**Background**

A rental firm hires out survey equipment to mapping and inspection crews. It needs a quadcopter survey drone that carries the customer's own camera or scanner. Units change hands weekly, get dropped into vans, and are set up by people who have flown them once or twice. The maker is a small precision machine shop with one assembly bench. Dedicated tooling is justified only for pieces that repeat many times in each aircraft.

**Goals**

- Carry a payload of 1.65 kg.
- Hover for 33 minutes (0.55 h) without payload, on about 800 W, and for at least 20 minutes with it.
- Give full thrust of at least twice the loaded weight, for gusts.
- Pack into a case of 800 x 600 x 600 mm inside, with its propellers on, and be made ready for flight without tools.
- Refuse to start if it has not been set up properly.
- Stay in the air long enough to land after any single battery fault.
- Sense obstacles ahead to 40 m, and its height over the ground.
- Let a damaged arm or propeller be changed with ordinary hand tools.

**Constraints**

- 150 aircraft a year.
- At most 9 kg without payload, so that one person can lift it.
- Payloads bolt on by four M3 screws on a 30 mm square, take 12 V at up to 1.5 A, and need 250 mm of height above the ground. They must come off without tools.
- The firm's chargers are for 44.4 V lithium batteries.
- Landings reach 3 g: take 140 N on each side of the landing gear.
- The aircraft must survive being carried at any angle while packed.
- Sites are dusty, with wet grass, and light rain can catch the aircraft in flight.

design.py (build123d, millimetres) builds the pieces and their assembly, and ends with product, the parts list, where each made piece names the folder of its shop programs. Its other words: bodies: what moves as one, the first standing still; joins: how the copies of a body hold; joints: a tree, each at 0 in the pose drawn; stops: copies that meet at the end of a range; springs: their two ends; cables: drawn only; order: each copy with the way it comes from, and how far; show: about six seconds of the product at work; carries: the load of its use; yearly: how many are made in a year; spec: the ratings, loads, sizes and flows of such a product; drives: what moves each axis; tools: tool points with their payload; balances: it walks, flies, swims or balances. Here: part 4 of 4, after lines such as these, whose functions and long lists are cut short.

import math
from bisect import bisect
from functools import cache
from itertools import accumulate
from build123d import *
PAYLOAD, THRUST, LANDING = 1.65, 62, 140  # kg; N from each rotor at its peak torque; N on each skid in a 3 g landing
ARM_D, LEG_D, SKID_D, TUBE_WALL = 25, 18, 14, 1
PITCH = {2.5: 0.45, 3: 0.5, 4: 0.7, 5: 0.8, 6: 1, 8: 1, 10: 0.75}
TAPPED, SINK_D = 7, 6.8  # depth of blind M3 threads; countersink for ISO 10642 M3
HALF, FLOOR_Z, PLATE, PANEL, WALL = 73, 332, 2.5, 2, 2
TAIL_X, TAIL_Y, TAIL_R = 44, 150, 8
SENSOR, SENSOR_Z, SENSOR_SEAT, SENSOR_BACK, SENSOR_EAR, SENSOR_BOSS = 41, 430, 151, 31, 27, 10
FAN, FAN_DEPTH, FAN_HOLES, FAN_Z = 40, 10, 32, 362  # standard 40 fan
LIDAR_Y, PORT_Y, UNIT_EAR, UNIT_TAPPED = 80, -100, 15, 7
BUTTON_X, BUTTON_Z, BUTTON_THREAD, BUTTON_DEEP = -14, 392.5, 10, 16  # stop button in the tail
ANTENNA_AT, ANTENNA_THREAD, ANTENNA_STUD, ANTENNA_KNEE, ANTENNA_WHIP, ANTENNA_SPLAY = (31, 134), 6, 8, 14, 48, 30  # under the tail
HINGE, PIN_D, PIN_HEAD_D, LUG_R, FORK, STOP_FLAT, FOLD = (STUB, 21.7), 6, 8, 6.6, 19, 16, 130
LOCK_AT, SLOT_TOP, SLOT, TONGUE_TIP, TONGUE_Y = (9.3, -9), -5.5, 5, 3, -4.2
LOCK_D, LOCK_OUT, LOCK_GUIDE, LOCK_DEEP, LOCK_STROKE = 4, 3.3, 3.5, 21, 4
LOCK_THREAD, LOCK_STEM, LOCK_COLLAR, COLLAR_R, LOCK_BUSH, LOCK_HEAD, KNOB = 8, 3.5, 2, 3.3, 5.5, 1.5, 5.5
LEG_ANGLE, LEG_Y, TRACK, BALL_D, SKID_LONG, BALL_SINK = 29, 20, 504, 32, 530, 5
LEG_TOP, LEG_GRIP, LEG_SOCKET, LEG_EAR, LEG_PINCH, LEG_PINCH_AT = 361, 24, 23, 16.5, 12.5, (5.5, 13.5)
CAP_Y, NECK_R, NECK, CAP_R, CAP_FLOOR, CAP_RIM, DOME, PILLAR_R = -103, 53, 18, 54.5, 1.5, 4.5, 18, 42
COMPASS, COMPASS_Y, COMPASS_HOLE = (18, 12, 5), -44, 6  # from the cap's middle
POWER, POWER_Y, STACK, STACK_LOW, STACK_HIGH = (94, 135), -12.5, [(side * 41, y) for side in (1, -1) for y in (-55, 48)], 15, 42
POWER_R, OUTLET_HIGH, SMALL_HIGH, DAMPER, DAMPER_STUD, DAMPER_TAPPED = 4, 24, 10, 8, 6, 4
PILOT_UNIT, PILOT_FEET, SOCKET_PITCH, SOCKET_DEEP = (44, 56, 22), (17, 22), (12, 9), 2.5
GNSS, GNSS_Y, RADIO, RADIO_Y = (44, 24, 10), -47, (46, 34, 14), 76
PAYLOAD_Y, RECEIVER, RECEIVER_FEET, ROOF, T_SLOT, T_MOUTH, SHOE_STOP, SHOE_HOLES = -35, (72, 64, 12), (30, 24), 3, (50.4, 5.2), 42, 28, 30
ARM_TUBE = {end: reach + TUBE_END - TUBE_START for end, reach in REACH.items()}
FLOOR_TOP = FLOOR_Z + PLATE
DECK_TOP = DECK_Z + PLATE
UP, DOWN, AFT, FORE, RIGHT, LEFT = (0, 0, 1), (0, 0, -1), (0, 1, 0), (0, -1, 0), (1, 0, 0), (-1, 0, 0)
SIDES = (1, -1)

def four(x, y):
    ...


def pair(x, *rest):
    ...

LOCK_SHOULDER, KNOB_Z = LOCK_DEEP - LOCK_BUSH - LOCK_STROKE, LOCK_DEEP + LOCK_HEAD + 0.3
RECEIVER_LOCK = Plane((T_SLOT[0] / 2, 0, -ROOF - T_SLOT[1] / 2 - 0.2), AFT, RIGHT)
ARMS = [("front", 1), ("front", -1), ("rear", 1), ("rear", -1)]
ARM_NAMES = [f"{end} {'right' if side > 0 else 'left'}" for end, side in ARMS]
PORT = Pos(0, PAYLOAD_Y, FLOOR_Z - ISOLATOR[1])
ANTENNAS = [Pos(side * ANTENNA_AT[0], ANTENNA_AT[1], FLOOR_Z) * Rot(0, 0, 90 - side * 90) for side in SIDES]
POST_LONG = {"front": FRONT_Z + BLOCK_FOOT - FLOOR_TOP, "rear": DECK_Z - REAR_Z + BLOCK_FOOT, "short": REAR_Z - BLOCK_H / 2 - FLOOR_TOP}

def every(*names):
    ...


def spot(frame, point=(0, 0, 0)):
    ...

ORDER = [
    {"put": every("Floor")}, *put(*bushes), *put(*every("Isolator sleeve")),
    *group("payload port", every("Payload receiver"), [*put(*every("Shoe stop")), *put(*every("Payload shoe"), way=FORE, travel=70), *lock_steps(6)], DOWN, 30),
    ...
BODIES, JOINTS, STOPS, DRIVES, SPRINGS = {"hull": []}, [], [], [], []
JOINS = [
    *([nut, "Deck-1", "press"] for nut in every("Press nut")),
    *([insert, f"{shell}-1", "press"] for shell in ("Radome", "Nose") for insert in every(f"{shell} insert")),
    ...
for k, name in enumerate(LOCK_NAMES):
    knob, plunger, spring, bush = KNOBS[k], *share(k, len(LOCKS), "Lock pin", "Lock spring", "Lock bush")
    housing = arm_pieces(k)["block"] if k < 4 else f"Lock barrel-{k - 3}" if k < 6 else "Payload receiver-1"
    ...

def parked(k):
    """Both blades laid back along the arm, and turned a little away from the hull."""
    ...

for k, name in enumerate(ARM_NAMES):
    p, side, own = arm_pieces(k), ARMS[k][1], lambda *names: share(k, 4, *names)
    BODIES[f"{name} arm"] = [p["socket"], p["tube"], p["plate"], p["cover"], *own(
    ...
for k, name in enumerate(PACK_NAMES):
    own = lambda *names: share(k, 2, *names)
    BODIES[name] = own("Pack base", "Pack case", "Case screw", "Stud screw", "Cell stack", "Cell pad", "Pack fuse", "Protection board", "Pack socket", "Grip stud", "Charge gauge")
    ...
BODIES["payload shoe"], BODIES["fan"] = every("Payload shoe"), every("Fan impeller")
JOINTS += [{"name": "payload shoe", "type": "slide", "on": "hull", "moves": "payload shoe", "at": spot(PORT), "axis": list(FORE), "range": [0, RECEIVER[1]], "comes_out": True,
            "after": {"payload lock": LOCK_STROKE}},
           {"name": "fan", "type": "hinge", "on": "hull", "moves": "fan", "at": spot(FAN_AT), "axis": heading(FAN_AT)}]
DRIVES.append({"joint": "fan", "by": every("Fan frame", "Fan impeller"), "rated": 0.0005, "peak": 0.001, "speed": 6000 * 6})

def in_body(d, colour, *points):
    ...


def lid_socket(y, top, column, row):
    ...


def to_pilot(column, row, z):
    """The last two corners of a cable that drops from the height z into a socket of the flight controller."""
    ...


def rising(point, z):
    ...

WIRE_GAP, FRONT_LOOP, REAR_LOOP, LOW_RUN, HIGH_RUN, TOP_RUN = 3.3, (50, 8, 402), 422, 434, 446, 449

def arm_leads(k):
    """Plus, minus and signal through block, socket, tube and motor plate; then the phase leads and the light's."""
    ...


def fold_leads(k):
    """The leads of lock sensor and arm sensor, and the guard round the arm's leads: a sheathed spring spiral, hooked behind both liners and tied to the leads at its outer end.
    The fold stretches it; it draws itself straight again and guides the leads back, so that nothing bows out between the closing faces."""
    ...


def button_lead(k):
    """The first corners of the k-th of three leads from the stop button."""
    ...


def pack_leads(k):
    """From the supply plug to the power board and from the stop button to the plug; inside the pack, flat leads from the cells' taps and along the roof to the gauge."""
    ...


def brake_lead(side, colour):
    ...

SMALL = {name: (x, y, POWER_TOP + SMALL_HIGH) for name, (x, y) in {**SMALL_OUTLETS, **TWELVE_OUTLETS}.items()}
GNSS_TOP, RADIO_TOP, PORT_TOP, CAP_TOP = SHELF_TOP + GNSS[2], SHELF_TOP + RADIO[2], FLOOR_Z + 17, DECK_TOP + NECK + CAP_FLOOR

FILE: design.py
# Rails
#   44.4 V (50.4 full), 24 A in loaded hover and 105 A peak: two 12-cell packs, each through its 60 A fuse, protection module, 90 A socket, two twisted 12 AWG leads,
#     a 60 A XT60 and an ideal diode on the power board. The flight controller reads each pack's shunt and holds it to 55 A: either pack alone gives 1.7 times the loaded weight
#   in each pack: a flat 15-core lead brings 13 cell taps and the thermistor to the module, which balances the cells and cuts off on any one of them;
#     the pack is charged off the aircraft, through the same socket and fuse
#   brake: the diodes take no current back, so at 53.5 V a chopper on the power board puts a 2.7 ohm resistor across the bus (20 A, two 18 AWG leads from an XT30).
#     Each speed controller brakes with up to 5 A, which halves its rotor's thrust in 0.1 s; all four together put 110 J into the resistor
#   5 V A and 5 V B, 2.5 A each: two step-down converters on the power board; either one alone feeds the flight controller and its units, 2.3 A
#   12 V, 2 A, fused at 3 A: a third converter on the power board, for the payload socket and the fan
# Loads
#   each motor, 10.5 A in loaded hover (0.77 N m, 2700 rpm, 24 N) and 27 A peak (2.0 N m, 4400 rpm, 62 N, at 42 V): three 14 AWG phase leads from the 40 A speed controller
#     in its pod, which is set to limit at 28 A and 4400 rpm; ungoverned on a full pack the motor would take 37 A. The controller has two twisted 14 AWG leads
#     from a 60 A arm outlet, 26 A at most, and a signal pair from the flight controller
#   each arm light, 5 V 60 mA: a pair from its speed controller
#   fan, 12 V 0.1 A: a pair from the power board; payload socket: a 12 V pair from the power board, a data cable from the flight controller and a video cable to the radio
#   range sensors, lidar, compass, four lock sensors and radio: one cable each from the flight controller, with 5 V and data; satellite receiver: a 5 V pair and a data pair
#   four arm sensors: one cable each, with 5 V and an input of its own, in the plug of that arm's lock sensor
#   antennas by coax; pack current and voltage: sensed on the power board and sent up the two 5 V cables
# The motors have no holding brake and no encoder.
# Stop: a pack's contacts are dead until the stop button on the tail is held for two seconds; it has a pole and a lead for each pack's module, and one for the flight controller.
#   A touch on it disarms the drives at once, and holding it again switches both packs off. In flight the pilot has a guarded stop command by radio.
#   The flight controller arms only while all four arm sensors see their arms open and all four lock sensors see their pins home.
# Fail-safe: a lost radio link or a low pack never stops the motors: the aircraft hovers, flies home and lands, or without a satellite fix lands where it is, by the lidar.
CABLES = [
    *(cable for k in range(4) for cable in arm_leads(k) + fold_leads(k)),
    brake_lead(1, "red"), brake_lead(-1, "black"),
    in_body(1.6, "grey", *button_lead(1), *to_pilot(0, 1.5, TOP_RUN)),
    in_body(2, "grey", *rising((0, CAP_Y + COMPASS_Y, CAP_TOP), DECK_TOP + 8), *rising((5, CAP_Y, DECK_TOP + 8), HIGH_RUN - 4), *to_pilot(0, -1.5, HIGH_RUN - 4)),
    in_body(3, "blue", *rising((0, PORT_Y + 4, PORT_TOP), 386), *rising((-32, RADIO_Y, 386), 424), *rising(lid_socket(RADIO_Y, RADIO_TOP, -1, -0.5), 424)[::-1]),
    *(cable for k in range(2) for cable in pack_leads(k)),
    *(in_body(2.8, "red", *rising(SMALL[name], LOW_RUN), *to_pilot(column, 2.5, LOW_RUN)) for name, column in (("5 V A", -1), ("5 V B", 1))),
    in_body(2, "red", *rising(SMALL["fan"], FAN_Z + 18), (9, 110, FAN_Z + 18), (9, TAIL_Y - WALL - FAN_DEPTH, FAN_Z + 18)),
    in_body(2.8, "red", *rising(SMALL["payload"], 373), *reversed(rising((-2.5, PORT_Y, PORT_TOP), 373))),
    in_body(3, "grey", *rising((2.5, PORT_Y, PORT_TOP), 380), (14, -70, LOW_RUN), *to_pilot(1, -2.5, LOW_RUN)),
    in_body(3, "grey", *rising((-8, LIDAR_Y, FLOOR_TOP + 12), 378), (-33, -21, 378), (-33, -21, LOW_RUN), *to_pilot(-1, -2.5, LOW_RUN)),
    in_body(3, "grey", (-8, 14 - SENSOR_SEAT, SENSOR_Z - 7), (-8, -110, SENSOR_Z - 7), (-5, -70, HIGH_RUN), *to_pilot(0, -0.5, HIGH_RUN)),
    in_body(3, "grey", (0, TAIL_Y - 14, SENSOR_Z), (0, 110, SENSOR_Z), (0, 70, HIGH_RUN), *to_pilot(0, 0.5, HIGH_RUN)),
    *(in_body(2, colour, *rising(lid_socket(GNSS_Y, GNSS_TOP, column, 0), LOW_RUN), *to_pilot(column, -2.5, LOW_RUN)) for column, colour in ((-0.2, "red"), (0.2, "grey"))),
    in_body(3, "grey", *rising(lid_socket(RADIO_Y, RADIO_TOP, 0, -0.5), LOW_RUN), *to_pilot(0, 2.5, LOW_RUN)),
    in_body(1.8, "black", *rising(lid_socket(GNSS_Y, GNSS_TOP, -1, 0), 420), (0, CAP_Y, 420), (0, CAP_Y, CAP_TOP)),
    *(in_body(1.8, "black", *rising(lid_socket(RADIO_Y, RADIO_TOP, side, 0.5), 420), *rising((side * 22, 102, 420), 354), *rising(spot(antenna, (0, 0, ANTENNA_STUD)), 354)[::-1])
      for side, antenna in zip(SIDES, ANTENNAS)),
]

ROTORS = {f"{name} rotor": side * 1440 for name, (_, side) in zip(ARM_NAMES, ARMS)}
ARM_LOCKS = dict.fromkeys((f"{name} lock" for name in ARM_NAMES), LOCK_STROKE)
STOWING = [{**parked(2), **parked(3), **ARM_LOCKS}, {f"{name} fold": FOLD for name in ARM_NAMES[2:]},
           {**parked(0), **parked(1), **{f"{name} fold": 70 for name in ARM_NAMES[:2]}}, {f"{name} fold": FOLD for name in ARM_NAMES[:2]}]
OPENING = [STOWING[2], *(dict.fromkeys(move, 0) for move in STOWING[2::-1])]
SHOW = [*({"move": move, "seconds": 0.5} for move in STOWING + OPENING), {"move": {**ROTORS, "fan": 1440}, "seconds": 3, "steady": True}]


def made(name, material, finish, **more):
    return {name: {"folder": name.lower().replace(" ", "_"), "material": material, "finish": finish, **more}}


def bought(name, what, finish=None, grams=None, **more):
    return {name: {"bought": what, **({"finish": finish} if finish else {}), **({"grams": grams} if grams else {}), **more}}


def thread(start, end, d=3, male=False):
    return {"male": male, "d": d, "pitch": PITCH[d], "from": list(start), "to": list(end)}


def holes_in(points, depth):
    return [thread((x, y, 0), (x, y, depth)) for x, y in points]


def carbon_tube(name, d, long, drilled=True):
    grams = round(math.pi * (d - TUBE_WALL) * TUBE_WALL * long * 1.55 / 1000)
    return bought(name, f"roll-wrapped carbon fibre tube {d} x {d - 2 * TUBE_WALL} x {long:.0f}" + ", cut and drilled" * drilled, "#262628 plastic", grams, material="carbon fibre")


def post(name, long):
    return bought(name, f"aluminium hexagon standoff M3 x {long:g}, male and female", "aluminium", round(long * 0.07, 1), material="aluminium 6061-T6",
                  threads=[thread((0, 0, 0), (0, 0, 8)), thread((0, 0, long), (0, 0, long + 6), male=True)])


def lock_thread(plane):
    return thread(plane.from_local_coords((0, 0, LOCK_DEEP)), plane.from_local_coords((0, 0, LOCK_DEEP - LOCK_BUSH - 2)), LOCK_THREAD)


LOCK_THREADS = {"right": [lock_thread(Plane((*LOCK_AT, SLOT_TOP)))], "left": [lock_thread(Plane((LOCK_AT[0], -LOCK_AT[1], SLOT_TOP)))], "receiver": [lock_thread(RECEIVER_LOCK)],
                "barrel": [lock_thread(Plane.XY)]}
ALUMINIUM, STAINLESS, HARD, NYLON = "aluminium 6061-T6", "stainless steel 303", "stainless steel 420", "PA12"
CARBON = "phenolic laminate"
FILLED = "PA6-GF30"
BRIGHT, BLACK, MATT, WEAVE = "aluminium", "black plastic", "#2b2b2d plastic", "#1d1d1f plastic"
MOTOR = "frameless outrunner motor 6015, 24 slots, 28 poles, 130 rpm/V, 44.4 V, 1500 W peak"
RANGER = "infrared range sensor, 50 m, 5 V 1.5 W"
ISOLATOR_SET = "silicone gel bush isolator 12 x 7 with steel sleeve and washer, 8 N/mm"
BLOWER = "brushless fan motor with impeller and thermistor speed control, 40 x 10, 12 V 1 W"

product = {
    "name": "Quadcopter survey drone",
    "yearly": 150,
    "balances": True,
    "pieces": {
        **made("Floor", CARBON, WEAVE), **made("Deck", CARBON, WEAVE), **made("Side panel", CARBON, WEAVE), **made("Shelf", CARBON, WEAVE), **made("Hub cap", CARBON, WEAVE),
        **made("Right root block", ALUMINIUM, BRIGHT, threads=LOCK_THREADS["right"]), **made("Left root block", ALUMINIUM, BRIGHT, threads=LOCK_THREADS["left"]),
        **made("Right arm socket", ALUMINIUM, BRIGHT), **made("Left arm socket", ALUMINIUM, BRIGHT),
        **made("Bulkhead", ALUMINIUM, BRIGHT), **made("Hinge pin", HARD, "stainless steel"), **made("Hinge bush", "phosphor bronze", "bronze"),
        **made("Lock pin", HARD, "stainless steel", threads=[thread((0, 0, KNOB_Z), (0, 0, KNOB_Z + KNOB), male=True)]),
        **made("Lock bush", "brass C360", "nickel", threads=[thread((0, 0, 0), (0, 0, -LOCK_BUSH), LOCK_THREAD, True)]),
        **made("Lock knob", ALUMINIUM, BRIGHT, threads=[thread((0, 0, 0), (0, 0, KNOB))]), **made("Lock spring", "stainless steel 304", "stainless steel"),
        **made("Rear lock knob", ALUMINIUM, BRIGHT, threads=[thread((0, 0, 0), (0, 0, TAPPED))]), **made("Bearing spacer", STAINLESS, "stainless steel"), **made("Pack buffer", "foam", "black foam"),
        **made("Front motor plate", ALUMINIUM, BRIGHT), **made("Rear motor plate", ALUMINIUM, BRIGHT), **made("Tube clamp", ALUMINIUM, BRIGHT), **made("Tube cap", NYLON, MATT),
        **made("Root liner", NYLON, MATT), **made("Socket bush", NYLON, MATT), **made("Feed grommet", NYLON, MATT), **made("Phase liner", NYLON, MATT), **made("Deck grommet", NYLON, MATT),
        **made("Front pod cover", NYLON, MATT), **made("Rear pod cover", NYLON, MATT), **made("Light lens", "resin", "clear"),
        **made("Light board", "FR4", "white plastic"), **made("Power board", "FR4", BLACK),
        **made("Thermal pad", "silicone", "grey rubber"),  # a ceramic-filled, heat-conducting grade
        **made("Motor base", ALUMINIUM, BRIGHT), **made("Motor bell", ALUMINIUM, BRIGHT), **made("Motor shaft", STAINLESS, "stainless steel"), **made("Rotor spacer", ALUMINIUM, BRIGHT),
        **made("Hub plate", "aluminium 7075-T6", "black anodised"), **made("Hub spacer", ALUMINIUM, BRIGHT),
        **made("Blade sleeve", STAINLESS, "stainless steel"), **made("Blade washer", "acetal (POM)", BLACK),
        **made("Clockwise blade", FILLED, "#303032 plastic"), **made("Anticlockwise blade", FILLED, "#303032 plastic"),
        **made("Leg socket", ALUMINIUM, BRIGHT), **made("Leg beam", ALUMINIUM, BRIGHT), **made("Tee half", ALUMINIUM, BRIGHT), **made("Ball foot", "rubber EPDM", "black rubber"),
        **made("Nose", NYLON, MATT), **made("Tail", NYLON, MATT), **made("Chin", NYLON, MATT), **made("Filter", "foam", "black foam"),
        **made("Neck", NYLON, MATT), **made("Ground plate", ALUMINIUM, BRIGHT), **made("Radome", NYLON, MATT),
        **made("Tray", NYLON, MATT), **made("Lock barrel", ALUMINIUM, BRIGHT, threads=LOCK_THREADS["barrel"]), **made("Stop bar", ALUMINIUM, BRIGHT),
        **made("Pack case", NYLON, MATT), **made("Pack base", NYLON, MATT), **made("Grip stud", ALUMINIUM, BRIGHT), **made("Cell pad", "foam", "black foam"),
        **made("Payload receiver", ALUMINIUM, BRIGHT, threads=LOCK_THREADS["receiver"]), **made("Payload shoe", ALUMINIUM, BRIGHT),
        **carbon_tube("Front arm tube", ARM_D, ARM_TUBE["front"]), **carbon_tube("Rear arm tube", ARM_D, ARM_TUBE["rear"]),
        **carbon_tube("Leg tube", LEG_D, LEG_TOP - SKID_D / 2), **carbon_tube("Skid tube", SKID_D, SKID_LONG + 2 * BALL_SINK, False),
        **bought("Stator core", MOTOR, "steel", 125), **bought("Stator winding", MOTOR, "copper", 50), **bought("Magnet ring", MOTOR, "black paint", 65),
        **bought("Bearing outer ring", "BEARING 698"), **bought("Bearing inner ring", "BEARING 698"),
        **bought("Speed controller", "brushless speed controller 60 V 40 A, potted, with current limit, governor, active braking, 5 V output and soldered leads", "black paint", 24),
        **bought("Flight controller", "flight controller, triple inertial unit, two 5 V inputs, 3 W", "#d9641e plastic", 75, threads=holes_in(four(*PILOT_FEET), UNIT_TAPPED)),
        **bought("Satellite receiver", "multiband satellite receiver, 5 V 0.5 W", BLACK, 22, threads=holes_in(pair(UNIT_EAR, 0), UNIT_TAPPED)),
        **bought("Radio", "2.4 GHz control and video radio, 5 V 4 W", "aluminium", 45, threads=holes_in(pair(UNIT_EAR, 0), UNIT_TAPPED)),
        **bought("Patch antenna", "stacked patch satellite antenna, self-adhesive", "#d8cfb8 plastic", 55),
        **bought("Compass", "three-axis compass module, self-adhesive, 5 V 0.05 W", BLACK, 3),
        **bought("Radio antenna", "2.4 GHz swivel dipole antenna, bulkhead mount", BLACK, 8, threads=[thread((0, 0, 0), (0, 0, ANTENNA_STUD), ANTENNA_THREAD, True)]),
        **bought("Stop button", "sealed momentary push button, 3 poles, 60 V 1 A", "#c0281e plastic", 6, threads=[thread((0, 0, 0), (0, 0, -10.5), BUTTON_THREAD, True)]),
        **bought("Lock sensor", "inductive proximity sensor 3 x 22, 0.6 mm range, 5 V 0.05 W", "stainless steel", 1),
        **bought("Arm sensor", "inductive proximity sensor 3 x 22, flush, 1 mm range (0.4 on aluminium), 5 V 0.05 W", "stainless steel", 1),
        **bought("Brake resistor", "aluminium-housed wirewound resistor, 2.7 ohm, for braking pulses of 500 J", "#c8a040 paint", 32),
        **bought("Range sensor", RANGER, "#141414 plastic", 18, threads=holes_in(pair(SENSOR_EAR, 0), 4.6)), **bought("Sensor optics", RANGER, "#0a0a12 plastic", 4),
        **bought("Lidar", "terrain lidar, 5 V 0.4 W", BLACK, 8, threads=holes_in(pair(UNIT_EAR, 0), UNIT_TAPPED)),
        **bought("Fan frame", BLOWER, BLACK, 9), **bought("Fan impeller", BLOWER, BLACK, 5),
        **bought("Payload socket", "keyed 8-pole flange socket, 5 A", "nickel", 12, threads=holes_in(pair(UNIT_EAR, 0), 4)),
        **bought("Power outlet", "XT60 board socket with its plug, 60 A", "#e0b818 plastic", 7), **bought("Small outlet", "JST XH 4-pole board socket with its plug, 3 A", "white plastic", 1),
        **bought("Arm outlet", "3.5 mm bullet connector: polarised 2-pole board socket with a plug for each lead, 60 A", "#c0281e plastic", 6),
        **bought("Brake outlet", "XT30 board socket with its plug, 30 A", "#e0b818 plastic", 2), **bought("Twelve volt outlet", "JST XH 2-pole board socket with its plug, 3 A", "white plastic", 0.6),
        **bought("Pack socket", "anti-spark battery socket, 2 poles and 2 signal contacts, 90 A", BLACK, 7),
        **bought("Supply plug", "float-mount anti-spark battery plug, 2 poles and 2 signal contacts, 90 A", "brass", 7),
        **bought("Pack fuse", "surface-mount fuse 12.5 x 10 x 6.8, 60 A 75 V", "white plastic", 2),
        **bought("Cell stack", "lithium polymer battery, 12 pouch cells, 44.4 V 6 Ah, with cell taps and thermistor", "aluminium", 1080),
        **bought("Protection board", "12-cell battery protection and balancing module with switched output, 100 A", "green plastic", 25),
        **bought("Charge gauge", "four-light charge gauge, 5 V 0.1 W", "white plastic", 3),
        **bought("Damper", "silicone gel bobbin mount 8 x 8, M3 male and female, 0.4 N/mm", "grey rubber", 1.5,
                 threads=[thread((0, 0, 0), (0, 0, DAMPER_TAPPED)), thread((0, 0, DAMPER), (0, 0, DAMPER + DAMPER_STUD), male=True)]),
        **bought("Isolator bush", ISOLATOR_SET, "grey rubber", 0.8, material="silicone"), **bought("Isolator sleeve", ISOLATOR_SET, "stainless steel", 1.5, material="stainless steel 304"),
        **bought("Isolator washer", ISOLATOR_SET, "stainless steel", 0.8, material="stainless steel 304"),
        **post("Front post", POST_LONG["front"]), **post("Rear post", POST_LONG["rear"]), **post("Short post", POST_LONG["short"]), **post("Shelf post", STACK_HIGH),
        **bought("Board post", f"aluminium hexagon standoff M3 x {STACK_LOW}, tapped through", "aluminium", 0.5, material=ALUMINIUM, threads=holes_in([(0, 0)], STACK_LOW)),
        **bought("Press nut", "CLINCH M3"), **bought("Radome insert", "INSERT M3x6"), **bought("Nose insert", "INSERT M3x6"),
        **bought("Hinge nut", "ISO10511 M4"), **bought("Fan nut", "ISO10511 M3"), **bought("Shaft washer", "ISO7089 M5"), **bought("Wave washer", "DIN137 M6"),
        **bought("Disc spring", "four nested disc springs 12 x 4.2 x 0.6, 2.8 high when free, zinc flake coated", "zinc steel", 2, material="spring steel"),
        **bought("Antenna nut", "ISO4035 M6"), **bought("Button nut", "ISO4035 M10x0.75"), **bought("Resistor nut", "ISO10511 M3"), **bought("Pod dowel", "ISO2338 3x8"),
        **bought("Leg pin", "slotted spring pin ISO 8752 4 x 22", "stainless steel", 1.3, material="stainless spring steel 301"),
        **bought("Resistor screw", "ISO7380 M3x10", "stainless steel"),
        **bought("Isolator screw", "ISO7380 M3x25", "stainless steel"),
        **bought("Key screw", "ISO7380 M3x5", "stainless steel"),
        **bought("Hinge set screw", "ISO4026 M3x5", "stainless steel"),
        **bought("Panel screw", "ISO7380 M3x8", "stainless steel"),
        **bought("Floor screw", "ISO7380 M3x8", "stainless steel"),
        **bought("Deck screw", "ISO7380 M3x8", "stainless steel"),
        **bought("Shell screw", "ISO7380 M3x12", "stainless steel"),
        **bought("Bulkhead screw", "ISO10642 M3x8", "stainless steel"),
        **bought("Chin screw", "ISO7380 M3x10", "stainless steel"),
        **bought("Sensor screw", "ISO4762 M3x14", "stainless steel"),
        **bought("Fan screw", "ISO7380 M3x20", "stainless steel"),
        **bought("Unit screw", "ISO7380 M3x6", "stainless steel"),
        **bought("Board post screw", "ISO7380 M3x6", "stainless steel"),
        **bought("Shelf screw", "ISO7380 M3x8", "stainless steel"),
        **bought("Damper screw", "ISO7380 M3x6", "stainless steel"),
        **bought("Shoe stop", "ISO4762 M3x4", "stainless steel"),
        **bought("Cap screw", "ISO4762 M3x30", "stainless steel"),
        **bought("Stop bar screw", "ISO7380 M3x8", "stainless steel"),
        **bought("Plug screw", "shoulder screw M2.5 x 5, shoulder 3 x 2.2", "stainless steel", 0.6, material=STAINLESS, threads=[thread((0, 0, 0), (0, 0, -5), 2.5, True)]),
        **bought("Tray screw", "ISO7380 M3x8", "stainless steel"),
        **bought("Case screw", "countersunk tapping screw ISO 7050 2.9 x 9.5", "stainless steel", 0.4, material="stainless steel 304",
                 threads=[{**thread((0, 0, -1.3), (0, 0, -9.5), male=True), "d": 2.9, "pitch": -1.1}]),
        **bought("Stud screw", "ISO10642 M3x8", "stainless steel"),
        **bought("Socket pinch screw", "ISO4762 M3x12", "stainless steel"),
        **bought("Clamp screw", "ISO4762 M3x8", "stainless steel"),
        **bought("Motor screw", "ISO10642 M3x10", "stainless steel"),
        **bought("Controller screw", "ISO7380 M3x6", "stainless steel"),
        **bought("Cover screw", "ISO7380 M3x25", "stainless steel"),
        **bought("Cover tail screw", "ISO7380 M3x16", "stainless steel"),
        **bought("Shaft screw", "ISO7380 M5x8", "stainless steel"),
        **bought("Hub screw", "ISO7380 M3x25", "stainless steel"),
        **bought("Blade screw", "ISO7380 M4x20", "stainless steel"),
        **bought("Leg screw", "ISO7380 M3x12", "stainless steel"),
        **bought("Leg pinch screw", "ISO4762 M3x16", "stainless steel"),
        **bought("Tee screw", "ISO7380 M3x12", "stainless steel"),
    },
    "bodies": BODIES,
    "joins": JOINS,
    "joints": JOINTS,
    "stops": STOPS,
    "springs": SPRINGS,
    "drives": DRIVES,
    "tools": [{"on": "Payload shoe-1", "at": spot(PORT, (0, 0, -RECEIVER[2])), "payload_kg": PAYLOAD}],
    "carries": [{"on": ["Payload shoe-1"], "newtons": round(PAYLOAD * 9.81)}],
    "cables": CABLES,
    "order": ORDER,
    "show": SHOW,
    # Power and time are for hovering without payload; with it they are 1070 W and 0.42 hours.
    "spec": {"grams": 7500, "volts": 44.4, "watts": 800, "run_hours": 0.55,
             "loads": [{"on": plate, "newtons": THRUST, "way": list(UP)} for plate in every("Hub plate")]
             + [{"on": skid, "newtons": LANDING, "way": list(UP)} for skid in every("Skid tube")]},
}
